A loan pool that serves rehabilitation clinics needs an above-knee prosthetic leg with an electronically controlled knee. People who have lost a leg above the knee wear it for some weeks of gait training, then it is overhauled and fitted to the next wearer. It is knocked, rained on and realigned more often than a privately owned leg.

The wearer must be able to stand, walk, go down slopes and sit without thinking about the knee. Seated, they must be able to turn the shin aside with one hand, without tools, to change a shoe. A flat battery must not leave a loose knee. The fitter must be able to see how the socket presses on the limb.

The first build is a right leg for a size 40 shoe with a 10 mm heel. The maker has machining, sheet-metal, printing and assembly shops, and buys from foundries, forges, moulders, laminators, platers, spring makers and electronics assemblers.

| Item | Target or limit |
|---|---|
| Volume | 4,000 a year |
| Wearer | up to 136 kg; 1,334 N on heel or forefoot |
| Resistance to bending, straight to 60° | at least 120 N m |
| Knee bend | at least 115° |
| Swing | 250°/s |
| Twist with the shin locked | 30 N m |
| Mass with liner and shoe | 4.0 kg at most |
| Width at the knee | 80 mm at most |
| Knee centre above floor | 460 to 540 mm, set in the clinic |
| Alignment at socket, knee and ankle | 6° in any direction |
| Clinic couplings | pyramid 16 mm square at the tip, 12 mm high, undercut 8°, on a 22 mm radius dome; four M8 screws; 34 mm tube |
| Use per charge | 40 h |
| Charger | 5 V, 3.5 x 1.35 mm plug |
| Surroundings | rain, -10 to 40 °C |
| Strength standard | ISO 10328 |
| Works cost | 2,500 dollars at most |

---

## What the wearer's weight does to the leg

The forefoot load acts 116 mm ahead of the shin: 1,334 N x 0.116 m = 155 N m. With the knee straight, this moment goes through the foot, the tube and the knee's extension stop. When the wearer gives way into a bend, the brake must hold 120 N m up to 60°.

## Braking the knee, not driving it

| Choice | Taken | Rejected | Why it loses |
|---|---|---|---|
| Knee resistance | hydraulic cylinder | motor drive | holding 120 N m draws current all the while; a 6.7 Wh cell over 40 h leaves 0.17 W |
| | | rotary vane | straight vane edges must seal at 200 bar; a piston has one round seal |
| Lever | 25 mm | 30 mm | 6 mm more stroke, and the lever stands 5 mm further back |
| Frame | cast aluminium | carbon lay-up | lighter, but hand work on 4,000 frames strains the cost limit |
| Foot spring | aluminium leaves | carbon laminate | lighter and softer, but dearer |
| Shin lock | tapered key | friction ring | 30 N m at 17 mm radius and friction 0.15 needs 11.8 kN of clamping |

## Cylinder, rod and lever

The rod pin sits 25 mm behind the knee axis and the lower pivot 176 mm below it. At 60° the effective lever has shrunk to 15.3 mm, so 120 N m needs 7.85 kN. On a 22 mm bore (380 mm²) that is 206 bar. A relief cartridge opens at 210 bar, or 8.0 kN on the rod; in a hard stumble, with it wide open, the oil may reach 250 bar and the rod 9.5 kN.

The 8 mm rod then carries 9.5 kN / 50.3 mm² = 189 MPa. Its eye lies on its axis, so pressure does not bend it. The barrel wall is 3.5 mm; its hoop stress at 250 bar is 25 x (14.5² + 11²) / (14.5² - 11²) = 93 MPa.

The entering rod displaces 50.3 mm² x 27.9 mm = 1.4 cm³ of oil. A sprung piston under the cylinder's floor takes it up and keeps the oil under slight pressure. A return spring under the main piston helps the shin forward.

## Two valves that hold without current

A valve turns 105° at 1,200°/s in 88 ms, while the knee can swing 22°. One valve for both directions would therefore be late at each reversal, so bending and straightening each have their own, set before the knee reverses. Opposed 2.5 mm ports balance the pressure on each core. At 250°/s the piston displaces 41 cm³/s, which passes two ports at 4.2 m/s.

Each valve has a 10 mm geared motor rated at 0.03 N m. On the 3 mm spindle that overcomes 20 N of seal drag; the real drag must be measured. The gearing keeps the setting, so no current is spent on holding. Before the cell is empty, the controller turns the bending valve to a stiff setting.

## Pivots and stops within 80 mm

Two needle bearings, 20 mm outside, fit in the cheeks of the frame. Each takes about 4.75 kN at 250 bar. With 7.3 mm from head face to bearing centre, the hollow 14/8 mm shaft sees 34.7 N m / 241 mm³ = 144 MPa. Over the axis caps the knee is 72.6 mm wide.

At full extension the head meets two soft pads. After 1.2° more it lies flat on a cast bridge, with the contact centred 23 mm ahead of the axis, which takes about 155 / 0.023 = 6.7 kN. An acetal plate behind the bridge ends bending at 130°.

## Turning the shin aside

The key wedges between rotator body and plate. At 30 N m it carries 1.75 kN. Its flanks taper 4° a side, so it stays wedged if friction exceeds 0.07. A button pushes it 2.2 mm inward to free the joint.

## Foot and shin

The main leaf is 48 mm wide and 15 mm thick behind the ankle. The toe load acts 141 mm from it: 188 N m / 1,800 mm³ = 104 MPa. At 12.5 mm it would see 149 MPa, close to the fatigue strength of 7075. Towards the toe it thins to 8.5 mm, which is enough from 44 mm behind the load onward: 59 N m / 578 mm³ = 102 MPa. Two rubber wedges support the heel.

The tube, 34 mm outside with 2 mm walls, sees 155 N m / 1,520 mm³ = 102 MPa. Cutting it to between 71 and 151 mm covers the required knee heights.

## Materials and processes at 4,000 a year

| Pieces | Material | Process and what it asks |
|---|---|---|
| Socket | PETG | sheet draped over each limb's plaster model |
| Frame | aluminium A356 | gravity die casting; one sand core forms the inside; seats machined |
| Socket anchor | stainless 420 | investment cast, then turned and tapped |
| Pyramids, tube receiver, rotator body and plate, lock stem, shaft, pins, valves | stainless 420 | turned, milled where needed; close fits ground |
| Knee head, cylinder, foot adapter | 7075-T6 | milled; bores open to a tool |
| Rod guide, bottom cap | 7075-T6 | turned |
| Rod, piston | 42CrMo4 | rod milled with its eye, shank turned and chromed; piston turned |
| Reservoir piston, foot plug; motor mount | 6061-T6 | turned; milled |
| Barrel nut, check seats, pivot screws | stainless 303 | turned |
| Springs | spring steel; stainless 304 at the button | coiled |
| Rotator nut, guide bush | phosphor bronze | turned |
| Main leaf; base leaf; back plate | 7075-T6 | forged and milled; milled; laser cut |
| Tube | 7075-T6 | drawn tube, sawn |
| Valve cover | A380 | die cast with 1.5° draft |
| Covers, board and cell cases | ABS, PC-ABS V0 | injection moulded with draft |
| Pads, caps, collar; stop, couplers | TPU; acetal | injection moulded |
| Heel wedges; foot shell | natural rubber; foam | moulded |

The cost limit also puts 420 steel, not titanium, in the couplings.

Bearings, composite bushes, seals, relief cartridge, motors, cell, liner, air valve and shoe are bought.

## Leads past a moving cylinder

The motor leads run down the cylinder, loop over its lower pivot, where movement is least, and rise beside the cell. Clips hold both ends of each loop. The cell's plug has four ways, one empty, so it cannot enter the three-way sensor sockets. The board and cell cases are welded, with compound around plugs and leads. The oil passages all lie inside the cylinder, so there are no hoses.

## Building and overhauling it

1. Build, fill and bleed the hydraulic unit on the bench.
2. Fit bearings, pads, stop, electronics and cell in the frame.
3. Lower the unit in from behind and fit its axle.
4. Set the head between the cheeks, push the shaft through and press in the rod pin; then fit the angle sensor and the covers.
5. Clamp the tube; add foot, rotator and socket; align.

For overhaul, the rod pin, knee shaft and head come out first, then the lower axle; the unit's leads are freed from their compound and it lifts out as a whole. The flexion stop has one screw. A cell is changed with its case, once the unit is out. A new wearer needs a socket with its bonded anchor, a liner and perhaps a tube with its bonded receiver.

## Check against the brief

| Target | Verdict |
|---|---|
| 120 N m to 60° | 122 N m calculated at 60°, the worst point; under 2% to spare, so to be tested with the relief cartridge's tolerance; 150 N m with the higher rod pin |
| 115° bend | 130° in neutral alignment, 125° with the higher rod pin; to be tested with a tilted socket, which comes nearer the valve cover when it leans back and then needs a thicker stop plate, still to be sized |
| 250°/s swing | to be tested |
| 30 N m twist | to be tested |
| Standing, walking, slopes and sitting without thinking about the knee | not shown: sitting needs the higher rod pin, and the controller's program has yet to be worked out and tried by wearers |
| Knocks and frequent realignment | to be tested: blows on frame and covers, wear of pyramids and set screws |
| Shin turned aside with one hand | to be tested: the push that frees the wedged key |
| No loose knee on a flat battery | the controller stiffens the bending valve first; to be tested |
| Socket's pressure on the limb visible | not met yet: the socket is clear, but the grey liner hides the skin, so a clear one must replace it; the anchor hides the limb too; the tape is clear, as glass cloth would hide a band 44 mm high, but may the anchor hide the socket's end? |
| 136 kg, 1,334 N, ISO 10328 | not shown: the frame's corners may see 150 MPa against 90 in fatigue and must be rounded first; the standard's static loads, above 1,334 N, have to be calculated; then to be tested |
| 4.0 kg | 3.66 kg estimated; the rounder frame corners and the larger cell will add some more; to be weighed |
| 80 mm width | met, 72.6 mm |
| 460 to 540 mm knee height | met by tube length |
| 6° alignment | met: 7° toward a face, 6.5° toward a corner |
| Clinic couplings, charger | met: pyramid 16 mm at the tip, 12 mm high, undercut 8°, on a 22 mm dome; four M8 screws; 34 mm tube; 5 V socket for a 3.5 x 1.35 mm plug |
| Size 40 shoe, 10 mm heel | met: 40 x 6.67 = 267 mm with toe room, for a 253 mm foot; its bed drops 187 mm x tan 3° = 10 mm from heel to ball |
| 40 h | 6.66 Wh / 0.15 W = 44 h with a warm cell; with a fifth less at -10 °C about 35 h, a miss; 7.5 Wh would only just do, so the cell must hold a tenth more, 8.3 Wh; that takes one 10 mm thick instead of 8 mm, whose larger case crowds the valve leads, so their new path has to be worked out; to be tested in the cold |
| Rain, -10 to 40 °C | to be tested, with the reservoir's room for warm oil |
| 2,500 dollars | not costed; casting, aluminium leaves and 420 steel serve it; pieces and assembly must be priced before release |
| 4,000 a year | to be tested in production; processes chosen for it |

Weak spots:

- The brake fades late in sitting down: at relief pressure it gives 89 N m at 70°, 51 N m at 80° and nothing at 93°, where lever and rod line up. The rod pin must sit 10° higher about the knee axis, which gives 150 N m at 60° and 89 N m at 80°; head and unit need room for 4 mm more stroke, and the reservoir for the 0.2 cm³ of oil it displaces.
- A sudden loss of power leaves the valves where they stand, which in swing is open. A capacitor on the main board must store enough to turn the bending valve stiff; its size is to be worked out.
- The aluminium foot is heavier and stiffer than a laminate, and the 15 mm that hold its main leaf to 104 MPa make it stiffer still. How far it gives under light and heavy wearers has to be worked out before release; if too little, the leaves must change.
- The frame's sharp inner corners may reach 150 MPa, an estimate to be tested. Its thick clamp and pivot bosses need risers and chills. A356-T6 endures only about 90 MPa in fatigue, so the core must round the corners until their calculated stress is well below that, at some cost in weight.
- At full bend the socket anchor passes the valve cover by only about 1.4 mm. With the higher rod pin the two would collide, so the flexion stop must then end the bend at 125°, from a new seat on the bridge, as the lever's underside rises with the pin.

To the buyer: the model that follows still shows the leg without the higher rod pin and its flexion stop, the capacitor, the rounder frame corners, the larger cell and the clear liner. All but the last two hold up its release, because without them a wearer could fall. The last two are due before release too: without the larger cell the leg misses the 40 h in the cold, and without the clear liner the fitter cannot see how the socket presses on the limb.

design.py (build123d, millimetres) builds the pieces and their assembly, and ends with product, the parts list, where each made piece names the folder of its shop programs. Its other words: bodies: what moves as one, the first standing still; joins: how the copies of a body hold; joints: a tree, each at 0 in the pose drawn; after: joints that move first; holds_by: the pair that keeps a setting, or hand, or load; stops: copies that meet at the end of a range; loops: pins that close a linkage; springs: their two ends; order: each copy with the way it comes from, and how far; show: about six seconds of the product at work; stands: false if it is held, hung or bolted down; mounted: what a wall, door or bench holds; carries: the load of its use; yearly: how many are made in a year; spec: the ratings, loads, sizes and flows of such a product; drives: what moves each axis; harnesses: wires and cables with their ends, holds and runs, cut to length. Part 1 of 4:

FILE: design.py
"""Right above-knee prosthesis: socket, rotator, microprocessor-controlled hydraulic knee, tube and spring foot.

x points forward, y toward the other leg. The knee's sizes are measured from the knee axis, the hydraulic
unit's from its lower pivot, a receiver's from the foot of its pyramid, and the foot's from the floor.
"""
import math
from bisect import bisect
from functools import cache

from build123d import *


def sin(degrees):
    return math.sin(math.radians(degrees))


def cos(degrees):
    return math.cos(math.radians(degrees))


def tan(degrees):
    return math.tan(math.radians(degrees))


def hole(at, along, d, depth, **more):
    """A hole drilled from at, depth to the drill's tip; more: tap, pitch, tap_depth, ream, countersink."""
    return dict(at=tuple(at), along=tuple(along), d=d, depth=depth, **more)


def tapped(at, along, thread, tap_depth, depth):
    d, pitch = thread
    return hole(at, along, round(d - pitch, 2), depth, tap=d, pitch=pitch, tap_depth=tap_depth)


SIDES = (-1, 1)
UP, DOWN, FORWARD, BACK, ACROSS = (0, 0, 1), (0, 0, -1), (1, 0, 0), (-1, 0, 0), (0, 1, 0)
ABOVE, BELOW = (Align.CENTER, Align.CENTER, Align.MIN), (Align.CENTER, Align.CENTER, Align.MAX)
M2, M2_5, M3, M4, M5, M6, M8 = (2, 0.4), (2.5, 0.45), (3, 0.5), (4, 0.7), (5, 0.8), (6, 1), (8, 1.25)
DRILL_POINT = 118
LEAD_IN = 0.4
DRAFT = 1.5
PRESS, PIN_PRESS, SOFT_PRESS = 0.04, 0.025, 0.4  # interference on a diameter
BEAD, BEAD_CREST, BEAD_GROOVE, BEAD_W, CAP_PLAY = 0.35, 0.6, 0.5, 1.4, 0.1  # caps snap into a groove

# ---- Axes
KNEE_HEIGHT = 475
ANKLE_HEIGHT = 170
TOE_OUT = 13
LEVER, LEVER_RISE = 25, 5
PIN = (-LEVER * cos(LEVER_RISE), LEVER * sin(LEVER_RISE))
PIVOT = (-7, -176)
PIN_HEIGHT = math.dist(PIN, PIVOT)
UNIT_LEAN = math.degrees(math.atan2(PIVOT[0] - PIN[0], PIN[1] - PIVOT[1]))  # the rod's axis runs through both pivots
STROKE = PIN_HEIGHT - (math.hypot(*PIVOT) - LEVER)
FLEXION = 130
KNEE_PYRAMID_Z = 22.5
ROTATOR_HEIGHT = 23
ALIGNMENT = 7

# ---- Standard prosthetic pyramid and its receiver with four M8 set screws
PYRAMID_TIP, PYRAMID_H, PYRAMID_TAPER, PYRAMID_ROUND = 16, 12, 8, 19.5
DOME_R, DOME_D, DOME_H = 22, 33, 6
DOME_DROP = math.sqrt(DOME_R ** 2 - (PYRAMID_ROUND / 2) ** 2)
SHANK_D, SHANK_L, SHANK_PLAY = 20, 26, 0.03  # a cross shaft locks the shank in its bore
POCKET_R, SEAT_R = 13.25, 15
GRIP_Z, SET_SCREW_L = 5.2, 14
GRIP_R = PYRAMID_TIP / 2 - (PYRAMID_H - GRIP_Z) * tan(PYRAMID_TAPER)


def on_dome(r):
    return r, math.sqrt(DOME_R ** 2 - r ** 2) - DOME_DROP


def set_screw_axes(first=0):
    """Each set screw's axis, from its tip outward."""
    return [Axis((GRIP_R * cos(a), GRIP_R * sin(a), GRIP_Z), (cos(a), sin(a), -tan(PYRAMID_TAPER))) for a in range(first, first + 360, 90)]


def set_screw_holes(first=0):
    return [tapped(a.position + a.direction * 15.5, -a.direction, M8, 13, 17) for a in set_screw_axes(first)]


# Turned outlines are (radius, height); a third number is the radius of the arc that ends there, + if clockwise.
PYRAMID_TOP = [(PYRAMID_ROUND / 2 - 0.8, PYRAMID_H), (PYRAMID_ROUND / 2, PYRAMID_H - 0.8), (PYRAMID_ROUND / 2, 0)]
PYRAMID_DOME = [*PYRAMID_TOP, (*on_dome(DOME_D / 2), DOME_R), (DOME_D / 2, -DOME_H)]
SHANK_R = (SHANK_D - SHANK_PLAY) / 2
PYRAMID_SHANK = [(SHANK_R + LEAD_IN, -DOME_H), (SHANK_R, -DOME_H - LEAD_IN, -LEAD_IN), (SHANK_R, 0.8 - DOME_H - SHANK_L), (SHANK_R - 0.8, -DOME_H - SHANK_L)]
SEAT_Z = on_dome(SEAT_R)[1]
SEAT = [on_dome(POCKET_R), (*on_dome(SEAT_R), DOME_R)]

# ---- Socket, measured from the middle of its round end
SOCKET_AT = (-3.5, 0, 56)  # above the anchor
SOCKET_R, SOCKET_FLAT, SOCKET_WALL, SOCKET_TAPER = 48.5, 43, 4, 9.3
SOCKET_WAIST = 90  # round up to here
# Above it the sides flatten against turning, the rear widens into the seat of the ischium, and the brim flares. Rows as for the frame
SOCKET_ROWS = [(90, -64, 64, -64, 64, 0, 2), (115, -68, 68, -67.5, 67, 0, 2.05), (140, -72, 72, -69.5, 68.5, 0, 2.2), (160, -74, 74, -70.5, 70, 0, 2.35), (180, -77, 76, -71.5, 76, 0, 2.45),
               (200, -86, 80, -73, 78, 0, 2.5), (220, -88, 83, -76, 79, 0, 2.5), (260, -90, 85, -79, 81, 0, 2.5)]
BRIM_Z, BRIM_SLOPE, BRIM_R, SOCKET_TOP = 210, 14, 1.5, 240  # the brim is higher on the outer side
LINER_WALL, LINER_TOP = 3, 186
LINER_LIPS, LIP_W, LIP_PRESS = (41, 51, 61), 4, 0.4  # sealing rings, which hold the suction under them
TAPE_EDGES, TAPE_T = (29, 38, 48, 58, 73), 0.4
AIR_VALVE_Z, AIR_VALVE_D, AIR_VALVE_THREAD = 16, 20, (12, 1)
END_SCREW_R, END_SCREW_L, END_SCREW_SUNK = 16.5, 12, 0.1  # four screws through the socket's end back up the bond
ANCHOR_R, PRONG_T, BOND = 19.5, 2, 0.05
PRONG_TIP_W, PRONG_ROOT_W, PRONG_TOP, PRONG_ROOT_Z, ANCHOR_DISH_D = 12, 26, 44, 15, 56
PRONG_HOLE_D, PRONG_HOLE_ANGLES = 6, (23, 37)
ANCHOR_RING = [(15.8, SEAT_Z), (ANCHOR_R, -1.4), (ANCHOR_R, 7), (ANCHOR_R + 2, SOCKET_AT[2] - SOCKET_FLAT - 1)]

# ---- Rotator; its button lies along its own x
BUTTON_ANGLE = 135  # on the inner side
RACE_Z, RACE_R, FLANGE_TOP, NECK_R, RACE_PLAY = 9, 18.2, 14.5, 15.5, 0.03
RING_THREAD, RING_Z, ROTATOR_TOP, RING_RELIEF = (40, 1), FLANGE_TOP + RACE_PLAY, 18.4, 1.5
RING_R = RING_THREAD[0] / 2
BOWL_R, BOWL_ARC, BOWL_Z = 22, 16, 8.5
ROTATOR_OUTSIDE = [(15.8, SEAT_Z), (BOWL_R, BOWL_Z, -BOWL_ARC), (BOWL_R, ROTATOR_TOP)]
ROTATOR_INSIDE = [(RING_R, ROTATOR_TOP), (RING_R, RACE_Z + RING_RELIEF), (RING_R + 0.1, RACE_Z + RING_RELIEF), (RING_R + 0.1, RACE_Z), (POCKET_R, RACE_Z)]
# The nut's skirt is the plate's bronze bearing, and is tightened onto the body's floor.
RING_NUT = [(RING_R - 0.7, RACE_Z), (RING_R, RACE_Z + 0.7), (RING_R, 17.4), (RING_R - 0.7, 18.1), (17.8, 17), (NECK_R + 0.15, 17), (NECK_R + 0.15, RING_Z), (RACE_R, RING_Z), (RACE_R, RACE_Z)]
SPANNER_HOLES = [hole((17.4 * cos(a), 17.4 * sin(a), 17.6), DOWN, 2, 2.6) for a in range(0, 360, 90)]
RIM_R, RIM_H = 16.3, 3  # the lock's key runs inside this rim
PLATE_OUTSIDE = [*[(r, z + ROTATOR_HEIGHT) for r, z in PYRAMID_TOP], (NECK_R, on_dome(NECK_R)[1] + ROTATOR_HEIGHT, DOME_R), (NECK_R, FLANGE_TOP), (RACE_R - RACE_PLAY / 2, FLANGE_TOP), (RACE_R - RACE_PLAY / 2, RACE_Z)]
PLATE_INSIDE = [(RIM_R, RACE_Z), (RIM_R, RACE_Z + RIM_H), (13.6, RACE_Z + RIM_H), (12.6, 13.6), (8, 18)]
STEM_D, STEM_Z, STEM_FROM, STEM_L = 4.5, 6, 15.7, 13.6
KEY_W, KEY_T, KEY_TAPER, LOCK_TRAVEL = 6, 2.2, 4, 2.2  # the taper locks itself; pressed, the key stays outside the pyramid's pocket
KEY_SLOT_Z, KEY_SLOT_END = 3.6, 19.2
BUTTON_D, BUTTON_L, BUTTON_SEAT, BUTTON_SKIRT, BUTTON_BORE = 10, 7.2, 21, 4, 7.6
COVER_WALL = 1.3

# ---- Knee head
HEAD_W, HEAD_TOP, HUB_R, EAR_R = 34, KNEE_PYRAMID_Z - DOME_H, 14, 11
NOSE_R, NAPE_X, NAPE_R, LEVER_ROUND = 28, -18, 6, 3
OVERRUN = 1.2  # the pads give this far past straight, then the nose lies flat on the bridge
FORK_W, FORK_X = 12.2, -13.5
ROD_PIN_D, ROD_PIN_L, PIN_CAP_D, PIN_CAP_H = 7.98, 28, 11, 3  # the pin is 8 f7, as its bush asks
SHAFT_D, SHAFT_L, SHAFT_BORE, SHAFT_FLAT, SHAFT_FLAT_W, SHAFT_SCREW_Y = 14, 58, 8, 6.5, 32, 12.5
SHAFT_SCREW_ANGLE, SHAFT_SCREW_L = 230, 8  # a key reaches them from behind
BEARING_D, BEARING_L, BEARING_NEEDLES = 20, 12, 19  # HK1412
WASHER_D, WASHER_T = 26, 1
MAGNET_D, MAGNET_H, MAGNET_CUP_D, MAGNET_CUP_L = 6, 2.5, SHAFT_BORE - 0.2, 4
NOSE_MAGNET, NOSE_MAGNET_D, NOSE_MAGNET_H = (22, 12), 3, 2
BELLY = 270 - LEVER_RISE - math.degrees(math.asin((HUB_R - EAR_R) / LEVER))  # the way the lever's underside faces

# ---- Frame. Rows: height, rear, front, outer side, inner side, widest line, fullness
FRAME_ROWS = [(-259, -28, 20, -21, 21, -2, 2.3), (-238, -29.5, 22, -22, 22, -2, 2.4), (-221, -30, 24.5, -23, 23, -3, 2.4), (-205, -32, 27, -24.5, 24.5, -4, 2.5),
              (-190, -38, 29.5, -26.5, 26.5, -6, 2.6), (-176, -44, 31.5, -28, 28, -7, 2.6), (-160, -49, 34, -29.5, 29.5, -8, 2.7), (-135, -54, 37, -31.5, 31.5, -9, 2.8),
              (-112, -56, 40, -33, 33, -9, 2.8), (-75, -56, 43, -34.5, 34.5, -4, 2.8), (-48, -54, 44, -34.5, 34.5, 2, 2.8), (-24, -52, 46, -35, 35, 6, 2.8),
              (-8, -50, 45.5, -35, 35, 7, 2.8), (15, -47, 43, -34, 34, 7, 2.8), (27, -45, 40, -33, 33, 7, 2.8)]
FRAME_TOP, FRAME_BOTTOM, FRAME_WALL, FRAME_FLOOR = 15, -247, 3, -198
# A soft ridge sweeps down each side from the axis cap to the lower pivot. Rows: height, place, rise
RIDGE_ROWS, RIDGE_W = [(-259, -7, 0), (-176, -7, 0), (-150, -10, 0.9), (-115, -11, 1.4), (-75, -6, 1.4), (-36, 5, 1), (-14, 7, 0), (27, 7, 0)], 16
TOP_BEVEL, BOTTOM_BEVEL = 0.8, 1.8
WEEP_ANGLE, WEEP_Z, WEEP_D = -50, -242, 3
# Cut outlines are corners; a third number is the corner's radius.
FRAME_SIDE = [(60, FRAME_TOP), (-22, FRAME_TOP, 16), (-7, -36, 22), (-44, -87, 120), (-70, -142), (-70, -190), (-24, FRAME_BOTTOM, 6), (60, FRAME_BOTTOM)]
CALF_NOTCH_AT, CALF_NOTCH, SOCKET_ROOM = (-38, 0, -92), (32, 26), 3  # room for the socket at full bend
CHEEK_Y, CHEEK_R, CAP_PAD_Y = HEAD_W / 2 + WASHER_T + 0.1, 14, 25
CAP_R, CAP_TIP, CAP_TIP_R, CAP_FLANK_R = 13.5, 23, 2.5, 45
CAP_Y, CAP_H, CAP_WALL = 31.5, 4.4, 1.2
CAP_PAD_FLARE = 30  # the pad behind the cap's seat widens into the wall, and carries the bearing past the cap's groove
BRIDGE_X, BRIDGE_W, BRIDGE_TOP, BRIDGE_BOTTOM = 24.5, 10, 7.5, -11  # carries the stops; gussets tie it to the cheeks and the front wall
PAD_AT, PAD_L, PAD_W, PAD_SUNK, PAD_SEAT_W = (23.7, 5.7), 10, 8, 3, 23
PEG_Y, PEG_D, PEG_DEPTH = 25, 4, 3
STOP_W, STOP_H, STOP_T, STOP_ARM = 32, 10, 2.5, 16
HOOK_Y, HOOK_W, HOOK_T, HOOK_BARB = 14.5, 5, 1.8, 1.7
PILLAR_W, PILLAR_Y, PIVOT_BOSS_R, PIVOT_BOSS_Y, PIVOT_D = 20, 17.5, 7, 10.5, 10  # the pillars lead the piston's force to the tube
PIVOT_SEAT_Y, PIVOT_HEAD_D, PIVOT_KEY, PIVOT_SCREW_L = 26, 16, 3, 10
TUBE_D, TUBE_WALL, TUBE_DEPTH = 34, 2, 45  # standard 34 mm prosthetic tube
TUBE_BORE = TUBE_D + 0.08
CLAMP_X, CLAMP_Z, CLAMP_SEAT_Y, CLAMP_HEAD_D, CLAMP_CLEAR_D = -23, (-220, -237), 7, 9, 5.5
SLIT_W, SLIT_SAW_D, SLIT_END = 2, 50, (-39.5, -223)
PORT_AT, PORT_SLOPE, PORT_L, PORT_W, PORT_D, PORT_PAD = (-42.6, 0, -175.5), 20, 32, 18, 13, 5.5
PORT_SCREW, REAR_COVER_T, PANEL_T, FLAP_T, FLAP_W, FLAP_TAB = 11, 5.5, 4, 1.2, 13, (7, 3.5)
JACK_THREAD, JACK_L, JACK_FLANGE, JACK_MOUTH = (8, 0.75), 8, 10.2, 3.9  # for a 3.5 x 1.35 barrel plug
TOP_COVER_H, TOP_COVER_REAR, TOP_COVER_CROWN, TOP_COVER_NOTCH = 4, 6, 260, 24.4
LIGHT_AT, LIGHT_D = (32.1, 9), 3

# ---- Electronics
SENSOR_SCREW, SENSOR_WIRE_X, SENSOR_WIRE_D, WIRE_BUSH_BORE, BOARD_T = (12.3, 5), 17, 4.5, 3.7, 1
HOUSING_AT, HOUSING_W, HOUSING_L, HOUSING_H, CASE_WALL = (36, 0, -42.8), 40, 54, 6.4, 1.2
BOARD_W, BOARD_L, BOARD_SEAT = 37, 51, 5
BEEPER_AT, SOUND_HOLE_D = (11.5, 11.5), 3
# Plugs: place along the board's edge, upper (1) or lower (-1) edge, pins
PLUGS = {"J1": (-5.4, -1, 4), "J2": (-13.8, -1, 5), "J3": (11.4, -1, 10), "J4": (4, 1, 3), "J5": (-2.9, 1, 3), "J6": (1.5, -1, 2)}
EMPTY_WAYS = {"J1": 1}  # an empty last way makes the cell's plug too wide for the sensors' sockets
CELL_L, CELL_W, CELL_T = 60, 34, 8  # 803460 cell, with 0.8 under the lid to swell
CRADLE_AT, CRADLE_LEAN, CRADLE_W, CRADLE_L, CRADLE_H = (31, 0, -121), 8, 37.5, 64, 10
EAR_W, EAR_BOSS_D, NOTCH_Z = 6, 7, 1.8
HOUSING_EAR, CRADLE_EAR = (24.2, 18, HOUSING_H), (22.8, 24, CRADLE_H)  # a driver reaches them beside the cylinder
CASE_ROUND, CELL_NOTCH_W, CELL_NOTCH_Z = 2.2, 9, 3
SEALANT_T, PLUG_H, PLUG_OUT, WIRE_D = 2.4, 3, 1, 0.9  # JST SH plugs
MEMBRANE_D, MEMBRANE_T = 8, 0.3
GAUGE_AT, GAUGE_LEAN, GAUGE_SIZE = (26.2, 0, -186), 9, (10, 8, 2.5, 1)  # on the front wall under the lower pivot, where the whole load passes
CLIP_L, CLIP_W, CLIP_H, CLIP_BORE = 6, 6, 4.6, 3
LEAD_L = {"motor": 85, "loop": 75, "riser": 65, "oil": 15, "gauge": 70, "battery": 23, "port": 90, "wall": 115, "angle": 70, "straight": 45}

# ---- Hydraulic unit
BORE, BARREL_R, BARREL_BOTTOM, BARREL_TOP, BARREL_EDGE, END_THREAD = 22, 14.5, 10, 128, 1.2, (24, 1)
FLOOR_Z, RESERVOIR_Z = 46, 33
RIB_X, RIB_R, RIB_TOP, GALLERY_X = -18.5, 3.5, 111, -16.6
VALVE_X, VALVE_Y, LOBE_R, BLOCK_BOTTOM, BLOCK_TOP = -24, 8, 9, 24, 56
VALVE_D, VALVE_L, CORE_D, ORIFICE_D, ORIFICE_Z, VALVE_SHUT = 11, 17, 6, 2.5, 8, 105
CORE_PLAY = 0.01  # on the diameter; core and sleeve are paired, and seal metal on metal
METER_W, METER_DEPTH, METER_ANGLE = 0.4, 0.55, -30  # a slit trails each port of the core and runs out: it meters stance from 50 to 90 degrees
SLEEVE_FLATS, SLEEVE_HEAD, LUG_R, LUG_H = 7.9, 1.5, 0.9, 1.8  # one slot in the motor mount keys the sleeves and stops the couplers' lugs
SLEEVE_L = VALVE_L + SLEEVE_HEAD
VALVE_Z = BLOCK_TOP - VALVE_L
PASSAGE_D, RETURN_D, RETURN_Z, UPPER_PORT_Z = 4, 3, 31.3, 104.5
RELIEF_X, RELIEF_THREAD, RELIEF_L, RELIEF_INLET_D = 7.6, (5, 0.5), 9, 2  # from the lower chamber to the reservoir
SEAL_LEAD, SEAL_LEAD_ANGLE = 0.5, 20  # the cone that leads a seal into its bore
CHECK_D, CHECK_TOP, CHECK_SEAT_L, CHECK_BORE, BALL_D, BALL_LIFT = 6.5, 44.5, 3, 3.5, 5, 1.2
CHECK_THREAD, CHECK_TAP_L, CHECK_SLOT = (7, 0.5), 4, (1, 0.8)
ROD_D, ROD_BLEND = 8, 5
PISTON_Z, PISTON_H, GUIDE_Z = 91, 11, 107
BAND_Z, BAND_W, BAND_T = 3.1, 4, 1.5  # the guide band keeps the steel piston off the bore
GLIDE_Z, GLIDE_W, GLIDE_T, GLIDE_ROOT = 7.8, 2, 1, 8.55  # a PTFE ring on an O-ring 17 x 1.8
GUIDE_FLANGE_Z, GUIDE_TOP, GUIDE_FLATS = 130, 133.5, 18
SEAL_D, SEAL_H, SEAL_Z, GUIDE_BUSH_L, WIPER_D, WIPER_H = 14, 4, 124, 12.7, 12, 3
GUIDE_THROAT_D = 8.5  # clears the rod, which bears in the bush
GROOVE_R, GROOVE_W, GUIDE_RING_Z = 9.3, 2.7, 112  # for O-rings 18.5 x 2
BACKUP_T = 1.4  # a back-up ring lies on the air side of the guide's O-ring
FLOAT_Z, FLOAT_H, FLOAT_POCKET, SPRING_POCKET_D, SPRING_POCKET_Z = 23.5, 6, 4, 15, 8  # filled at 20 C, with room for oil from -10 to 80 C
CROWN_D, CROWN_BORE, CROWN_H = 8.2, 5, 1.7  # meets the reservoir's roof before the ring reaches the return port
FLOAT_TRAVEL = STROKE * (ROD_D / BORE) ** 2
TRUNNION_W, TRUNNION_TOP, PIVOT_BUSH_D, EYE_BUSH_D = 20, 8, 12, 10
EYE_R, EYE_W, EYE_L, EYE_SHANK = 8, 12, 13, 11
MOUNT_H, MOUNT_SCREW, MOTOR_THREAD = 12.5, (-15.5, 12), (8, 0.5)
MOTOR_D, MOTOR_L, MOTOR_NOSE, SPINDLE_D, SPINDLE_FLAT, SPINDLE_L = 10, 24, 3, 3, 1, 3.8
COUPLER_D, COUPLER_L = 6, 7.6
VALVE_COVER_X, VALVE_COVER_FRONT, VALVE_COVER_Y, VALVE_COVER_WALL = VALVE_X - LOBE_R, -6, 16.6, 1.5
VALVE_COVER_KNEE, VALVE_COVER_TOP, VALVE_COVER_SLANT, VALVE_COVER_ROUND = 93, 113, 19, 2
VALVE_COVER_WAIST, VALVE_COVER_LEAN = 70, 5  # above the motor mount the rear wall leans in, and clears the socket's anchor at full bend
VALVE_COVER_TUCK = (VALVE_COVER_KNEE - VALVE_COVER_WAIST) * tan(VALVE_COVER_LEAN)
VALVE_COVER_NOTCH = [(-17, 120), (-17, 101, 2), (0, 97), (0, 120)]
FINS, FIN_PITCH, FIN_L, COVER_SCREW_Z, LEAD_Z = 7, 3, 14, 64, 86
VALVE_NOSE_D, VALVE_STEP_Z, CORE_L = 10, 5, 14  # the thinner nose lets its ring pass the cross drillings
DRAIN_Z = 12.2  # a groove here drains leak oil, which would press the core onto its floor
NOSE_RING_Z, SLEEVE_RING_Z, SMALL_GROOVE_W, SMALL_GROOVE_H = 2.5, 13.5, 1.4, 0.75  # for O-rings of 1 mm cord


def groove(r, root, z, width):
    """A groove in an outline that runs upward."""
    return [(r, z - width / 2), (root, z - width / 2), (root, z + width / 2), (r, z + width / 2)]


def barrel(r, z0, z1, *grooves, edge=LEAD_IN):
    """A round outline with a lead-in at both ends."""
    return [(r - edge, z0), (r, z0 + edge), *[p for g in grooves for p in groove(r, *g)], (r, z1 - edge), (r - edge, z1)]


FIT_R = BORE / 2 - 0.04
GUIDE_OUTSIDE = [(FIT_R - 0.5, GUIDE_Z), (FIT_R, GUIDE_Z + 1), *groove(FIT_R, GROOVE_R, GUIDE_RING_Z + BACKUP_T / 2, GROOVE_W + BACKUP_T), (FIT_R, 119.5), (12, 120.5), (12, BARREL_TOP - 1.5),
                 (11.2, BARREL_TOP - 1.5), (11.2, BARREL_TOP), (13, BARREL_TOP), (13, GUIDE_FLANGE_Z - 0.8), (12.2, GUIDE_FLANGE_Z), (10, GUIDE_FLANGE_Z), (10, GUIDE_TOP - 0.6), (9.4, GUIDE_TOP)]
GUIDE_INSIDE = [(WIPER_D / 2, GUIDE_TOP), (WIPER_D / 2, GUIDE_TOP - WIPER_H), (GUIDE_THROAT_D / 2, GUIDE_TOP - WIPER_H), (GUIDE_THROAT_D / 2, SEAL_Z),
                (SEAL_D / 2, SEAL_Z), (SEAL_D / 2, GUIDE_Z + 1), (SEAL_D / 2 + LEAD_IN, GUIDE_Z)]
BOTTOM_CAP = [(10, -10), (13, -7, -3), (13, TRUNNION_TOP - 1.5), (BARREL_R, TRUNNION_TOP), (BARREL_R, BARREL_BOTTOM), (11.2, BARREL_BOTTOM), (11.2, BARREL_BOTTOM + 1.5),
              (12, BARREL_BOTTOM + 1.5), (12, 16.2), (11.2, 17)]
ROD_SHOULDER, EYE_FOOT = PISTON_Z + PISTON_H, PIN_HEIGHT - EYE_L
ROD = [(2.3, PISTON_Z), (M6[0] / 2, PISTON_Z + 0.7), *groove(M6[0] / 2, 2.3, ROD_SHOULDER - 0.75, 1.5)[:3], (3.8, ROD_SHOULDER), (ROD_D / 2, ROD_SHOULDER + 1),
       (ROD_D / 2, EYE_FOOT - math.sqrt(2 * ROD_BLEND - 1)), (ROD_D / 2 + 1, EYE_FOOT, ROD_BLEND)]
PISTON = barrel(BORE / 2 - 0.15, 0, PISTON_H, (BORE / 2 - BAND_T, BAND_Z, BAND_W + 0.2), (GLIDE_ROOT, GLIDE_Z, GLIDE_W + 0.2))
PISTON_HOLES = [hole((s * 5.8, 0, 0), UP, 2.5, 4) for s in SIDES]  # for a pin spanner
FLOAT = [*barrel(FIT_R, 0, FLOAT_H, (GROOVE_R, FLOAT_H / 2, GROOVE_W)), (CROWN_D / 2, FLOAT_H), (CROWN_D / 2, FLOAT_H + CROWN_H)]
SLEEVE = [*barrel(VALVE_NOSE_D / 2 - 0.02, 0, 5.5, (VALVE_NOSE_D / 2 - SMALL_GROOVE_H, NOSE_RING_Z, SMALL_GROOVE_W))[:-2], *groove(VALVE_NOSE_D / 2 - 0.02, 4, ORIFICE_Z, 5),
          *barrel(VALVE_D / 2 - 0.02, ORIFICE_Z + 2.5, SLEEVE_L, (VALVE_D / 2 - SMALL_GROOVE_H, SLEEVE_RING_Z, SMALL_GROOVE_W))]
CORE = [*barrel((CORE_D - CORE_PLAY) / 2, 0, CORE_L, (CORE_D / 2 - 0.4, DRAIN_Z, SMALL_GROOVE_W), edge=0.3), (SPINDLE_D / 2, CORE_L), (SPINDLE_D / 2, SLEEVE_L + SPINDLE_L - 0.3), (1.2, SLEEVE_L + SPINDLE_L)]
AXLE_L = 2 * PIVOT_SEAT_Y - 0.1  # its two screws nip the frame
AXLE = barrel(PIVOT_D / 2 - 0.01, -AXLE_L / 2, AXLE_L / 2)
AXLE_HOLES = [tapped((0, 0, s * AXLE_L / 2), (0, 0, -s), M6, PIVOT_SCREW_L + 1.6, PIVOT_SCREW_L + 4.8) for s in SIDES]
PIVOT_SCREW = [(2.3, -PIVOT_SCREW_L), (M6[0] / 2, 0.7 - PIVOT_SCREW_L), *groove(M6[0] / 2, 2.35, -0.75, 1.5)[:3], (PIVOT_HEAD_D / 2, 0), (PIVOT_HEAD_D / 2, 2), (4, 2.8, -30)]

# ---- Springs: wire, outside, active coils, free length, fitted length
BALL_Z = RESERVOIR_Z + CHECK_SEAT_L + math.sqrt(BALL_D ** 2 - CHECK_BORE ** 2) / 2
RETURN_SPRING = (1.4, 20.5, 6.5, 76, PISTON_Z - FLOOR_Z)  # shot-peened, 0.86 N/mm, 27 N with the knee straight
RESERVOIR_SPRING = (1.6, 14, 4, 25.3, FLOAT_Z + FLOAT_POCKET - SPRING_POCKET_Z)  # holds the oil at 1.3 to 2.2 bar
CHECK_SPRING = (0.35, 4.8, 3, 5.8, 5.3)  # opens at 0.3 bar
BUTTON_SPRING = (0.6, 6.6, 3, 9.2, LOCK_TRAVEL + BUTTON_SKIRT)

# ---- Tube adapter and foot
RECEIVER_TOP, SPIGOT_L = 17, 36
RECEIVER_WEB, RECEIVER_DRAIN_D = (13.5, 15.5), 4
SPIGOT_R = TUBE_D / 2 - TUBE_WALL - BOND
RECEIVER_OUTSIDE = [(17, SEAT_Z), (20, -1.6), (20, 8.5), (18.3, 14), (18.8, 14.5), (18.8, RECEIVER_TOP - 0.8), (18, RECEIVER_TOP), (SPIGOT_R, RECEIVER_TOP),
                    (SPIGOT_R, RECEIVER_TOP + SPIGOT_L - 1), (SPIGOT_R - 0.5, RECEIVER_TOP + SPIGOT_L)]
TUBE_L = KNEE_HEIGHT + FRAME_BOTTOM + TUBE_DEPTH - ANKLE_HEIGHT - RECEIVER_TOP  # cut to the wearer
ADAPTER_W, ADAPTER_TOP, ADAPTER_BACK, COLLAR_H, COLLAR_BORE, COLLAR_D, ADAPTER_BEVEL = 40, ANKLE_HEIGHT - DOME_H, -17.5, 5, 34, 42, 2.5
ADAPTER_SIDE = [(ADAPTER_BACK, ADAPTER_TOP), (ADAPTER_BACK, 110, 3), (-9, 110, 4), (13, 134, 10), (18, 154, 10), (18, ADAPTER_TOP)]
ADAPTER_FACET = (8, 22), (20, 10)  # across each front corner
TAB_L, TAB_W, TAB_T, TAB_DROOP, TAB_HOLE, COLLAR_NOTCHES = 29, 14, 2.6, 48, 4, 10
INSOLE_Z, HEEL_SLOPE, SHELL_FLOOR, SHELL_TOP = 30.5, 3, 5, 74
LEAF_T, LEAF_W, LEAF_TOP, LEAF_CORNER = 15, 48, 158, 12
LEAF_TOE, LEAF_TOE_T, HEEL_X = 116, 8.5, -40
LEAF_BACK, LEAF_FRONT = (62, 13, 63, 200), (51, 16, 72, 200)  # radius of the big bend, slope after it, where that meets the sole, radius there
LEAF_BOLT_Y, LEAF_BOLT_Z, LEAF_BOLT_D, TOE_BOLT, TOE_BOLT_D = 12, ANKLE_HEIGHT - KNEE_PYRAMID_Z, 8.5, 10, 5.5
BARREL_NUT_L = 37  # it goes in from the inner side
BASE_T, TOE_SLIT_W, TOE_SLIT_L = 8, 6, 34
BACK_PLATE_T, BACK_PLATE_H = 5, 36
BASE_HEEL = -54
BASE_LEAF = [(BASE_HEEL, -LEAF_W / 2, 18), (112, -LEAF_W / 2, 30), (134, -14, 8), (134, 14, 8), (112, LEAF_W / 2, 30), (BASE_HEEL, LEAF_W / 2, 18)]
WEDGE_W, WEDGE_REAR, WEDGE_FRONT, WEDGE_TOP = 20, -24, 30, 72  # solid, 80 Shore A: they carry the heel
SHELL_ROOM_PLAN = [(BASE_HEEL - 1, -25, 8), (135, -24.5, 14), (135, 24.5, 14), (BASE_HEEL - 1, 25, 8)]
HEEL_LIP, HEEL_LIP_W, HEEL_LIP_H, HEEL_LIP_RAMP = 4, 30, 5, 14  # the shell locks over the base leaf's heel
SHELL_THROAT, SHELL_ROOF = (64, 70), 24  # where the roof of the forefoot starts, and its slope
# Rows along the foot: x, underside, top, inner side, outer side, widest line, fullness
LAST_ROWS = [(-75, 26, 62, -8, 8, 42, 2.2), (-70, 14, 90, -18, 18, 42, 2.5), (-58, 8, 118, -28, 28, 41, 2.8), (-40, 5, 135, -33, 33, 40, 3), (-10, 3, 135, -35, 34, 38, 3),
             (20, 3, 115, -37, 35, 37, 3), (50, 3, 89, -39, 39, 35, 2.9), (80, 3, 69, -41, 43, 33, 2.8), (110, 5, 56, -42, 43, 32, 2.8), (138, 10, 50, -39, 35, 33, 2.7),
             (158, 17, 49, -32, 25, 35, 2.5), (171, 24, 47, -22, 14, 37, 2.3), (178, 32, 44, -10, 4, 38, 2.1)]
UPPER_T, TOE_SPRING = 3, [(112, INSOLE_Z - 112 * tan(HEEL_SLOPE)), (145, INSOLE_Z - 145 * tan(HEEL_SLOPE), 60), (200, 46)]
SHOE_COLLAR = [(-100, 98), (-54, 94, 10), (-36, 74, 16), (-10, 76, 16), (15, 92), (24, 125), (200, 125)]
# What is sewn or welded onto the upper, seen from the side or from above
OVERLAY_T, PADDING_T = 0.8, 2.2
COLLAR_PADDING = [(-100, 91), (-57, 87, 10), (-39, 67, 20), (-8, 69, 20), (22, 88, 4), (33, 130), (-100, 130)]
HEEL_COUNTER = [(-100, 28), (-14, 28), (-20, 52, 15), (-52, 68, 15), (-100, 60)]
HEEL_TAB = [(-100, 76), (-55, 78, 3), (-60, 85), (-100, 87)]
TOE_CAP = [(130, 20), (130, 39, 6), (92, 49), (94, 54), (128, 48, 40), (200, 49), (200, 20)]
EYESTAY, THROAT = ([(20, -y), (x, 6 - y, r), (x, y - 6, r), (20, y)] for x, y, r in ((126, 33, 22), (116, 24, 14)))
SOLE_PLAN = [(-91, 0), (-82, -25), (-55, -41), (-18, -42), (18, -42), (65, -49), (108, -50), (145, -39), (173, -19), (186, 5), (176, 28), (145, 44), (105, 49), (60, 46), (15, 43), (-25, 42), (-57, 40), (-82, 25)]
SOLE_FLARE = ((0, 0.95), (12, 1), (26, 0.985), (44, 0.92))  # height, and the plan's share there
SOLE_TREAD = [(200, 36), (140, 0, 110), (-62, 0, 60), (-100, 16)]
TREAD_T, LUG_DEPTH, LUG_PITCH, LUG_GAP, TOE_BUMPER = 3, 2, 9, 3.5, (176, -10, 20, 44)  # the bumper's rear, sides and top
SOLE_GROOVES, SOLE_GROOVE_W, SOLE_GROOVE_DEPTH = (4, 9, 14), 1.2, 1  # below the footbed
SOLE_SLASHES, SLASH_RUN = (10, 52, 94, 130), 22
LACES, LACE_W, LACE_T, EYELET_Y, BOW_L = (32, 47, 62, 77, 92, 107), 4.5, 3, 17, 34
CUFF_ROWS = [(SHELL_TOP, -68, 22, -32, 32, -18, 2.7), (92, -59, 21, -32, 32, -18, 2.6), (104, -52, 19, -30.5, 30.5, -16, 2.6), (113, -56, 24, -34, 34, -15, 2.3), (121, -52, 27, -33, 33, -13, 2.3)]
CUFF_T = 3

INSOLE = Plane((0, 0, INSOLE_Z), (cos(HEEL_SLOPE), 0, -sin(HEEL_SLOPE)), (sin(HEEL_SLOPE), 0, cos(HEEL_SLOPE)))
PORT = Plane(PORT_AT, (-sin(PORT_SLOPE), 0, cos(PORT_SLOPE)), (-cos(PORT_SLOPE), 0, -sin(PORT_SLOPE)))
HOUSING = Plane(HOUSING_AT, (0, -1, 0), BACK)
CRADLE = Plane(CRADLE_AT, (0, -1, 0), (-cos(CRADLE_LEAN), 0, sin(CRADLE_LEAN)))
ALONG_LEVER, FROM_LEVER = Vector(sin(BELLY + FLEXION), 0, -cos(BELLY + FLEXION)), Vector(cos(BELLY + FLEXION), 0, sin(BELLY + FLEXION))
STOP_SEAT = Plane(ALONG_LEVER * STOP_ARM + FROM_LEVER * (HUB_R + STOP_T), -ALONG_LEVER, -FROM_LEVER)
GAUGE_SEAT = Plane(GAUGE_AT, (sin(GAUGE_LEAN), 0, cos(GAUGE_LEAN)), (-cos(GAUGE_LEAN), 0, sin(GAUGE_LEAN)))
ALONG_FOOT = Plane((0, 0, 0), UP, FORWARD)


# ---------------------------------------------------------------- Sketches and features that pieces share

def turned(*points):
    """The half section of a round piece, in the XZ plane."""
    with BuildSketch(Plane.XZ) as sketch:
        with BuildLine():
            for a, b in zip(points, points[1:] + points[:1]):
                if len(b) == 3:
                    RadiusArc(a[:2], b[:2], b[2])
                else:
                    Line(a[:2], b)
        make_face()
    return sketch.sketch


def outline(corners, plane=Plane.XY):
    with BuildSketch(plane) as sketch:
        points = [c[:2] for c in corners]
        clockwise = sum(a[0] * b[1] - a[1] * b[0] for a, b in zip(points, points[1:] + points[:1])) < 0
        Polygon(*(points[::-1] if clockwise else points), align=None)
        for x, y, radius in (c for c in corners if len(c) == 3):
            fillet(sketch.vertices().sort_by_distance((x, y, 0))[0], radius)
    return sketch.sketch


def belt(circles, plane=Plane.XY):
    """The outline of a belt round circles (x, y, radius), listed anticlockwise."""
    pairs = list(zip(circles, circles[1:] + circles[:1]))
    ways = [math.degrees(math.atan2(b[1] - a[1], b[0] - a[0]) - math.acos((a[2] - b[2]) / math.dist(a[:2], b[:2]))) for a, b in pairs]
    with BuildSketch(plane) as sketch:
        with BuildLine():
            for (a, b), way, onward in zip(pairs, ways, ways[1:] + ways[:1]):
                Line(*[(x + r * cos(way), y + r * sin(way)) for x, y, r in (a, b)])
                CenterArc(b[:2], b[2], way, (onward - way) % 360)
        make_face()
    return sketch.sketch


def row_at(rows, h):
    """The row at h, on curves that pass through the given rows without overshooting them."""
    k = min(max(bisect([r[0] for r in rows], h) - 1, 0), len(rows) - 2)
    rates = [[(v - u) / (b[0] - a[0]) for u, v in zip(a, b)] for a, b in zip(rows, rows[1:])]
    slopes = [rates[0], *([2 * p * q / (p + q) if p * q > 0 else 0 for p, q in zip(a, b)] for a, b in zip(rates, rates[1:])), rates[-1]]
    step = rows[k + 1][0] - rows[k][0]
    t = (h - rows[k][0]) / step
    return [(1 + 2 * t) * (1 - t) ** 2 * a + t * (1 - t) ** 2 * step * p + t * t * (3 - 2 * t) * b + t * t * (t - 1) * step * q
            for a, b, p, q in zip(rows[k], rows[k + 1], slopes[k], slopes[k + 1])]


def ring(row, inset=0, plane=Plane.XY, folds=0, ridges=None):
    """A row's closed outline; folds ripples it, as in cloth, and the rows of ridges raise its sides."""
    _, crest, rise = row_at(ridges, row[0]) if ridges else (0, 0, 0)
    h, a0, a1, b0, b1, widest, n = row
    points = []
    for angle in range(195, 555, 10):
        r = (abs(cos(angle)) ** n + abs(sin(angle)) ** n) ** (-1 / n) * (1 + folds * sin(7 * angle + 9 * h))
        a, b = a1 - widest if cos(angle) > 0 else widest - a0, b1 if sin(angle) > 0 else -b0
        x = widest + (a - inset) * r * cos(angle)
        points.append(plane.from_local_coords((x, (b - inset + rise * max(0, 1 - abs(x - crest) / RIDGE_W)) * r * sin(angle), h)))
    return Wire([Edge.make_spline(points, periodic=True, parameters=list(range(len(points) + 1)))])


def skin(rows, inset=0, plane=Plane.XY, span=None, count=22, folds=0, ridges=None):
    """A smooth solid through rows, or the room that lies inset within it."""
    low, high = span or (rows[0][0], rows[-1][0])
    return Solid.make_loft([ring(row_at(rows, low + (high - low) * k / (count - 1)), inset, plane, folds * k / count, ridges) for k in range(count)])


def bore(at, along, d, depth, mode=Mode.SUBTRACT):
    """A flat-bottomed bore in the part being built, or a round boss on it."""
    add(Solid.make_cylinder(d / 2, depth, Plane(at, z_dir=along)), mode=mode)


def boss(at, along, d, height):
    bore(at, along, d, height, Mode.ADD)


def countersink(at, along, d):
    add(Solid.make_cone(d / 2, 0, d / 2, Plane(at, z_dir=along)), mode=Mode.SUBTRACT)


def drill(holes):
    for h in holes:
        point = h["d"] / 2 / tan(DRILL_POINT / 2)
        r, shoulder = h.get("ream", h["d"]) / 2, h["depth"] - point
        mouth = [(h["tap"] / 2, 0), (h["tap"] / 2, h["tap_depth"]), (r, h["tap_depth"])] if "tap" in h else [(r, 0)]
        cut = Solid.revolve(turned((0, 0), *mouth, (r, shoulder), (0, h["depth"])).face(), 360, Axis.Z)
        add(Plane(h["at"], z_dir=h["along"]) * cut, mode=Mode.SUBTRACT)
        if "countersink" in h:
            countersink(h["at"], h["along"], h["countersink"])


def pyramid_flats(foot, first=0):
    """Cuts the four undercut faces of a pyramid."""
    root = PYRAMID_TIP / 2 - PYRAMID_H * tan(PYRAMID_TAPER)
    corners = [(root, foot), (PYRAMID_ROUND, foot), (PYRAMID_ROUND, foot + PYRAMID_H), (PYRAMID_TIP / 2, foot + PYRAMID_H)]
    for angle in range(first, first + 360, 90):
        extrude(outline(corners, Plane.XZ.rotated((0, 0, angle))), PYRAMID_ROUND, both=True, mode=Mode.SUBTRACT)


def snap_bead(r):
    """A bead with a ramp on both sides, for a seat of radius r."""
    revolve(turned((0, 0), (r, 0), (r + BEAD, BEAD_CREST), (r + BEAD, BEAD_W - BEAD), (r - BEAD, BEAD_W + BEAD), (0, BEAD_W + BEAD)), Axis.Z)


def side_plane(side, y):
    """A plane at y from the middle, looking outward on that side."""
    return Plane((0, side * y, 0), FORWARD, (0, side, 0))


def teardrop(grow=0, plane=Plane.XY):
    """The outline of an axis cap: two circles and two flanks that touch both."""
    big, small = CAP_FLANK_R - CAP_R, CAP_FLANK_R - CAP_TIP_R
    x = (big ** 2 - small ** 2 + CAP_TIP ** 2) / (2 * CAP_TIP)
    centre = Vector(x, -math.sqrt(big ** 2 - x ** 2))
    a, b = (centre + (Vector(at, 0) - centre).normalized() * (CAP_FLANK_R + grow) for at in (0, CAP_TIP))
    with BuildSketch(plane) as sketch:
        with BuildLine():
            ThreePointArc(a, (-CAP_R - grow, 0), (a.X, -a.Y))
            RadiusArc((a.X, -a.Y), (b.X, -b.Y), -CAP_FLANK_R - grow)
            ThreePointArc((b.X, -b.Y), (CAP_TIP + CAP_TIP_R + grow, 0), b)
            RadiusArc(b, a, -CAP_FLANK_R - grow)
        make_face()
    return sketch.sketch


def revolved(*points):
    with BuildPart() as part:
        revolve(turned(*points), Axis.Z)
    return part.part


def sleeve(inside, outside, length):
    with BuildPart() as part:
        Cylinder(outside / 2, length, align=ABOVE)
        bore((0, 0, 0), UP, inside, length)
    return part.part


def coil(spring):
    wire, outside, _, _, fitted = spring
    return sleeve(outside - 2 * wire, outside, fitted)


# ---------------------------------------------------------------- Socket

def socket_radius(z, inset=0):
    return (SOCKET_R - inset) / cos(SOCKET_TAPER) + z * tan(SOCKET_TAPER)


def socket_section(inset, top):
    r, flat = SOCKET_R - inset, SOCKET_FLAT - inset
    return turned((0, -flat), (math.sqrt(r ** 2 - flat ** 2), -flat), (r * cos(SOCKET_TAPER), -r * sin(SOCKET_TAPER), -r), (socket_radius(top, inset), top), (0, top))


@cache
def socket_form(inset):
    """The socket's outer form, or what lies inset within it."""
    sections = [Wire([Edge.make_circle(socket_radius(SOCKET_WAIST, inset), Plane.XY.offset(SOCKET_WAIST).rotated((0, 0, 195)))])]
    for z in range(SOCKET_WAIST + 10, SOCKET_TOP + 11, 10):
        row, below, above = (row_at(SOCKET_ROWS, z + step) for step in (0, -5, 5))
        sides = [row[k] - math.copysign(inset * math.hypot(1, (above[k] - below[k]) / 10), row[k]) for k in range(1, 5)]
        sections.append(ring([z, *sides, *row[5:]]))
    return Solid.revolve(socket_section(inset, SOCKET_WAIST).face(), 360, Axis.Z).rotate(Axis.Z, 195) + Solid.make_loft(sections)


BRIM = Plane((0, 0, BRIM_Z), FORWARD, (0, sin(BRIM_SLOPE), cos(BRIM_SLOPE)))
AIR_VALVE = Plane((0, socket_radius(AIR_VALVE_Z), AIR_VALVE_Z), FORWARD, (0, cos(SOCKET_TAPER), -sin(SOCKET_TAPER)))

SOCKET_HOLES = [tapped(AIR_VALVE.origin, -AIR_VALVE.z_dir, AIR_VALVE_THREAD, 7, 12)]
END_THREADS = [tapped((END_SCREW_R * cos(a), END_SCREW_R * sin(a), SOCKET_AT[2] - SOCKET_FLAT), DOWN, M4, 9.3, 11.5) for a in range(45, 360, 90)]
END_HOLES = [hole(Vector(h["at"]) - SOCKET_AT + (0, 0, SOCKET_WALL + 4), DOWN, 4.5, SOCKET_WALL + 7, countersink=2.24 * M4[0] + 2 * (4 + END_SCREW_SUNK)) for h in END_THREADS]


def make_socket():
    outside, inside = socket_form(0), socket_form(SOCKET_WALL)
    with BuildPart() as socket:
        add(outside)
        add(inside, mode=Mode.SUBTRACT)
        split(bisect_by=BRIM, keep=Keep.BOTTOM)
        fillet(socket.faces().filter_by(GeomType.PLANE).sort_by(Axis.Z)[-1].edges(), BRIM_R)
        drill([*SOCKET_HOLES, *END_HOLES])
    return socket.part


def make_liner():
    outside, inside = socket_form(SOCKET_WALL), socket_form(SOCKET_WALL + LINER_WALL)
    with BuildPart() as liner:
        add(outside)
        add(inside, mode=Mode.SUBTRACT)
        split(bisect_by=Plane.XY.offset(LINER_TOP), keep=Keep.BOTTOM)
        for z in LINER_LIPS:
            r = socket_radius(z, SOCKET_WALL)
            revolve(turned((r - 1, z - LIP_W / 2), (r + LIP_PRESS, z), (r - 1, z + LIP_W / 2)), Axis.Z)
    return liner.part


def make_tape():
    """Four turns, each lapping over the one below."""
    laps = [p for a, b in zip(TAPE_EDGES, TAPE_EDGES[1:]) for p in ((socket_radius(a) + 2 * TAPE_T, a), (socket_radius(b) + TAPE_T, b))]
    return revolved(*laps, *[(socket_radius(z) + BOND, z) for z in (TAPE_EDGES[-1], TAPE_EDGES[0])])


def make_air_valve():
    with BuildPart() as valve:
        Cylinder(AIR_VALVE_D / 2, 4, align=ABOVE)
        fillet(valve.edges().sort_by(Axis.Z)[-1], 1.5)
        boss((0, 0, 4), UP, 8, 1.5)
        boss((0, 0, 0), DOWN, AIR_VALVE_THREAD[0], SOCKET_WALL - 0.2)
    return valve.part


PRONG_WAYS = [Vector(cos(a) * cos(dip), sin(a) * cos(dip), -sin(dip)) for a in range(0, 360, 90) for dip in PRONG_HOLE_ANGLES]
ANCHOR_HOLES = set_screw_holes() + END_THREADS + [hole(Vector(SOCKET_AT) + way * (SOCKET_R + PRONG_T + 0.2), -way, PRONG_HOLE_D, 5) for way in PRONG_WAYS]


def anchor_casting(seat):
    """The ring with its dish and four prongs, which follow the socket's end."""
    x, _, z = SOCKET_AT
    prong = [(x - PRONG_ROOT_W / 2, 0), (x + PRONG_ROOT_W / 2, 0), (x + PRONG_ROOT_W / 2, PRONG_ROOT_Z), (x + PRONG_TIP_W / 2 + 2, 26, 20), (x + PRONG_TIP_W / 2, PRONG_TOP, 4),
             (x - PRONG_TIP_W / 2, PRONG_TOP, 4), (x - PRONG_TIP_W / 2 - 2, 26, 20), (x - PRONG_ROOT_W / 2, PRONG_ROOT_Z)]
    with BuildPart() as cross:
        extrude(outline(prong, Plane.XZ), 2 * SOCKET_R, both=True)
        add(cross.part.rotate(Axis((x, 0, 0), UP), 90))
        boss((x, 0, 0), UP, ANCHOR_DISH_D, z / 2)
    with BuildPart() as anchor:
        with Locations(SOCKET_AT):
            Sphere(SOCKET_R + PRONG_T, rotation=(0, 0, 45))
        add(Pos(SOCKET_AT) * Rot(0, 0, 45) * Solid.revolve(socket_section(-BOND, 0).face(), 360, Axis.Z), mode=Mode.SUBTRACT)
        add(cross.part, mode=Mode.INTERSECT)
        revolve(turned((0, seat[-1][1]), (ANCHOR_RING[0][0], seat[-1][1]), *ANCHOR_RING[seat is SEAT:], (0, ANCHOR_RING[-1][1])), Axis.Z)
        revolve(turned((0, z), (seat[0][0], z), *seat, (0, seat[-1][1])), Axis.Z, mode=Mode.SUBTRACT)
    return anchor.part


def make_socket_anchor():
    casting = anchor_casting(SEAT)
    with BuildPart() as anchor:
        add(casting)
        drill(ANCHOR_HOLES)
    return anchor.part


# ---------------------------------------------------------------- Rotator

STEM_HOLE = hole((BUTTON_SEAT, 0, STEM_Z), BACK, STEM_D - 0.2, 10, ream=STEM_D)
LOCK_STEM = barrel(STEM_D / 2 - 0.06, KEY_T - 0.3, STEM_L, edge=0.3)[1:]
KEY_ENDS = STEM_Z - RACE_Z - RIM_H + 0.1, STEM_Z - KEY_SLOT_Z - 0.1  # above and below the stem
ROTATOR_COVER_HOLES = [*[hole(a.position + a.direction * 17, -a.direction, 8.2, 12) for a in set_screw_axes(45)], hole((24, 0, STEM_Z), BACK, BUTTON_D + 0.5, 11)]


def key_plan(inner, outer, *corner):
    """The taper that the key, the body's slot and the plate's notch share, between two radii."""
    near, far = (KEY_W / 2 - (r - STEM_FROM) * tan(KEY_TAPER) for r in (inner, outer))
    return [(inner, near), (inner, -near), (outer, -far, *corner), (outer, far, *corner)]


KEY_SLOT, KEY_NOTCH = key_plan(POCKET_R - 3, KEY_SLOT_END, 1.6), key_plan(POCKET_R, RACE_R + 3)


def make_rotator_body():
    with BuildPart() as body:
        revolve(turned(*SEAT, *ROTATOR_OUTSIDE, *ROTATOR_INSIDE), Axis.Z)
        bore((BUTTON_SEAT, 0, STEM_Z), FORWARD, BUTTON_D + 0.5, 5)
        extrude(outline(KEY_SLOT, Plane.XY.offset(KEY_SLOT_Z)), RACE_Z - KEY_SLOT_Z, mode=Mode.SUBTRACT)
        drill([STEM_HOLE, *set_screw_holes(45)])
    return body.part


def make_rotator_plate():
    with BuildPart() as plate:
        revolve(turned((0, PLATE_OUTSIDE[0][1]), *PLATE_OUTSIDE, *PLATE_INSIDE, (0, PLATE_INSIDE[-1][1])), Axis.Z)
        pyramid_flats(ROTATOR_HEIGHT, 45)
        extrude(outline(KEY_NOTCH, Plane.XY.offset(RACE_Z)), RIM_H, mode=Mode.SUBTRACT)
    return plate.part


def make_rotator_nut():
    with BuildPart() as nut:
        revolve(turned(*RING_NUT), Axis.Z)
        drill(SPANNER_HOLES)
    return nut.part


def rotator_bowl():
    foot, spread = ROTATOR_OUTSIDE[0][0], (ROTATOR_TOP - BOWL_Z) * tan(0.7)
    inside = [(foot + 2 * BOND, SEAT_Z), (BOWL_R + BOND, BOWL_Z, -BOWL_ARC), (BOWL_R + BOND + spread, ROTATOR_TOP)]
    outside = [(BOWL_R + COVER_WALL, ROTATOR_TOP), (BOWL_R + COVER_WALL - spread, BOWL_Z - 0.5), (foot + COVER_WALL + 0.3, SEAT_Z, BOWL_ARC)]
    with BuildPart() as cover:
        revolve(turned(*inside, *outside), Axis.Z)
        fillet(cover.edges().filter_by(GeomType.CIRCLE).group_by(Axis.Z)[-1].sort_by(SortBy.RADIUS)[-1], 1)
    return cover.part


def make_rotator_cover():
    bowl = rotator_bowl()
    with BuildPart() as cover:
        add(bowl)
        drill(ROTATOR_COVER_HOLES)
    return cover.part


def make_lock_stem():
    """In one piece with its key, which the spring wedges into plate and body."""
    with BuildPart() as stem:
        extrude(outline(key_plan(STEM_FROM, STEM_FROM + KEY_T), Plane((KEY_ENDS[0], 0, -STEM_FROM), UP, FORWARD)), KEY_ENDS[1] - KEY_ENDS[0])
        revolve(turned((0, KEY_T), *LOCK_STEM, (0, STEM_L)), Axis.Z)
    return stem.part


def make_rotator_button():
    with BuildPart() as button:
        Cone(BUTTON_D / 2, BUTTON_D / 2 - BUTTON_L * tan(1), BUTTON_L, align=ABOVE)
        fillet(button.edges().sort_by(Axis.Z)[-1], 1.5)
        Cone(BUTTON_BORE / 2, BUTTON_BORE / 2 - BUTTON_SKIRT * tan(1), BUTTON_SKIRT, align=ABOVE, mode=Mode.SUBTRACT)
        bore((0, 0, 0), UP, STEM_D, STEM_FROM + STEM_L - BUTTON_SEAT - LOCK_TRAVEL)
    return button.part


def make_button_spring():
    return coil(BUTTON_SPRING)


# ---------------------------------------------------------------- Knee head

CROSS_HOLE_D = SHAFT_D + 0.01


def make_pyramid():
    """The cross hole is square to the four faces; the knee shaft, or the foot's barrel nut, passes through it."""
    with BuildPart() as pyramid:
        revolve(turned((0, PYRAMID_H), *PYRAMID_DOME, *PYRAMID_SHANK, (0, -DOME_H - SHANK_L)), Axis.Z)
        pyramid_flats(0)
        bore((0, -SHANK_D, -KNEE_PYRAMID_Z), ACROSS, CROSS_HOLE_D, 2 * SHANK_D)
    return pyramid.part


def shank_bore(z, depth):
    bore((0, 0, z), DOWN, SHANK_D, depth)
    countersink((0, 0, z), DOWN, SHANK_D + 2 * LEAD_IN)


def under_nose(x):
    return BRIDGE_TOP + x * tan(OVERRUN)


def head_side():
    """Hub, rear lever and nose, as seen from the side."""
    with BuildSketch() as side:
        Circle(NOSE_R)
        add(outline([(NOSE_R, under_nose(NOSE_R)), (NOSE_R, HEAD_TOP), (NAPE_X, HEAD_TOP), (NAPE_X, under_nose(NAPE_X))]), mode=Mode.INTERSECT)
        add(belt([(0, 0, HUB_R), (NAPE_X, HEAD_TOP - NAPE_R, NAPE_R), (*PIN, EAR_R)]))
        fillet(side.vertices().sort_by_distance((HUB_R, BRIDGE_TOP, 0))[0], 4.2)
        fillet(side.vertices().sort_by_distance((NOSE_R, HEAD_TOP + 4, 0))[0], 3)
    return side.sketch


def lever_round():
    """The line that the lever's rounded edges follow; it leaves the head before the dome and before the face that meets the flexion stop."""
    return belt([(HUB_R, -2, LEVER), (NAPE_X, HEAD_TOP - NAPE_R, NAPE_R + 0.03), (*PIN, EAR_R + 0.03)], Plane.XZ)


TO_SHAFT = -Vector(cos(SHAFT_SCREW_ANGLE), 0, sin(SHAFT_SCREW_ANGLE))
SHAFT_SCREWS = [Plane((0, s * SHAFT_SCREW_Y, 0), z_dir=-TO_SHAFT).offset(SHAFT_FLAT + SHAFT_SCREW_L) for s in SIDES]
SHAFT_SCREW_HOLES = [tapped(place.offset(3).origin, TO_SHAFT, M4, 13, 16) for place in SHAFT_SCREWS]


def make_knee_head():
    with BuildPart() as head:
        extrude(Plane.XZ * head_side(), HEAD_W / 2, both=True)
        chamfer([e for face in head.faces().filter_by(Axis.Y) for e in face.edges()], LEAD_IN)
        with BuildPart(mode=Mode.INTERSECT) as rounded:
            extrude(lever_round(), HEAD_W / 2 + 0.03, both=True)
            fillet([e for face in rounded.faces().filter_by(Axis.Y) for e in face.edges()], LEVER_ROUND)
        with Locations((FORK_X, 0, 0)):
            Box(2 * LEVER, FORK_W, 2 * NOSE_R, align=(Align.MAX, Align.CENTER, Align.CENTER), mode=Mode.SUBTRACT)
        for s in SIDES:
            face, inward = s * HEAD_W / 2, (0, -s, 0)
            bore((0, face, 0), inward, SHAFT_D, HEAD_W / 2)
            countersink((0, face, 0), inward, SHAFT_D + 2 * LEAD_IN)
            bore((PIN[0], face, PIN[1]), inward, ROD_PIN_D - PIN_PRESS, HEAD_W / 2)
            bore((PIN[0], face, PIN[1]), inward, PIN_CAP_D, PIN_CAP_H)
            bore((PIN[0], face - s * PIN_CAP_H, PIN[1]), (0, s, 0), PIN_CAP_D + 2 * BEAD_GROOVE, BEAD_W)
        bore((NOSE_MAGNET[0], -HEAD_W / 2, NOSE_MAGNET[1]), (0, 1, 0), NOSE_MAGNET_D + 0.1, NOSE_MAGNET_H)
        shank_bore(HEAD_TOP, HEAD_TOP + HUB_R + 1)
        drill(SHAFT_SCREW_HOLES)
    return head.part


SHAFT = barrel(SHAFT_D / 2 - 0.005, -SHAFT_L / 2, SHAFT_L / 2)
ROD_PIN = barrel(ROD_PIN_D / 2, 0, ROD_PIN_L, edge=0.6)


def make_rod_pin():
    return revolved((0, 0), *ROD_PIN, (0, ROD_PIN_L))


def make_knee_shaft():
    with BuildPart() as shaft:
        revolve(turned((SHAFT_BORE / 2, -SHAFT_L / 2), *SHAFT, (SHAFT_BORE / 2, SHAFT_L / 2)), Axis.Z)
        with Locations((-SHAFT_FLAT, 0, 0)):
            Box(SHAFT_D, SHAFT_D, SHAFT_FLAT_W, align=(Align.MAX, Align.CENTER, Align.CENTER), mode=Mode.SUBTRACT)
    return shaft.part
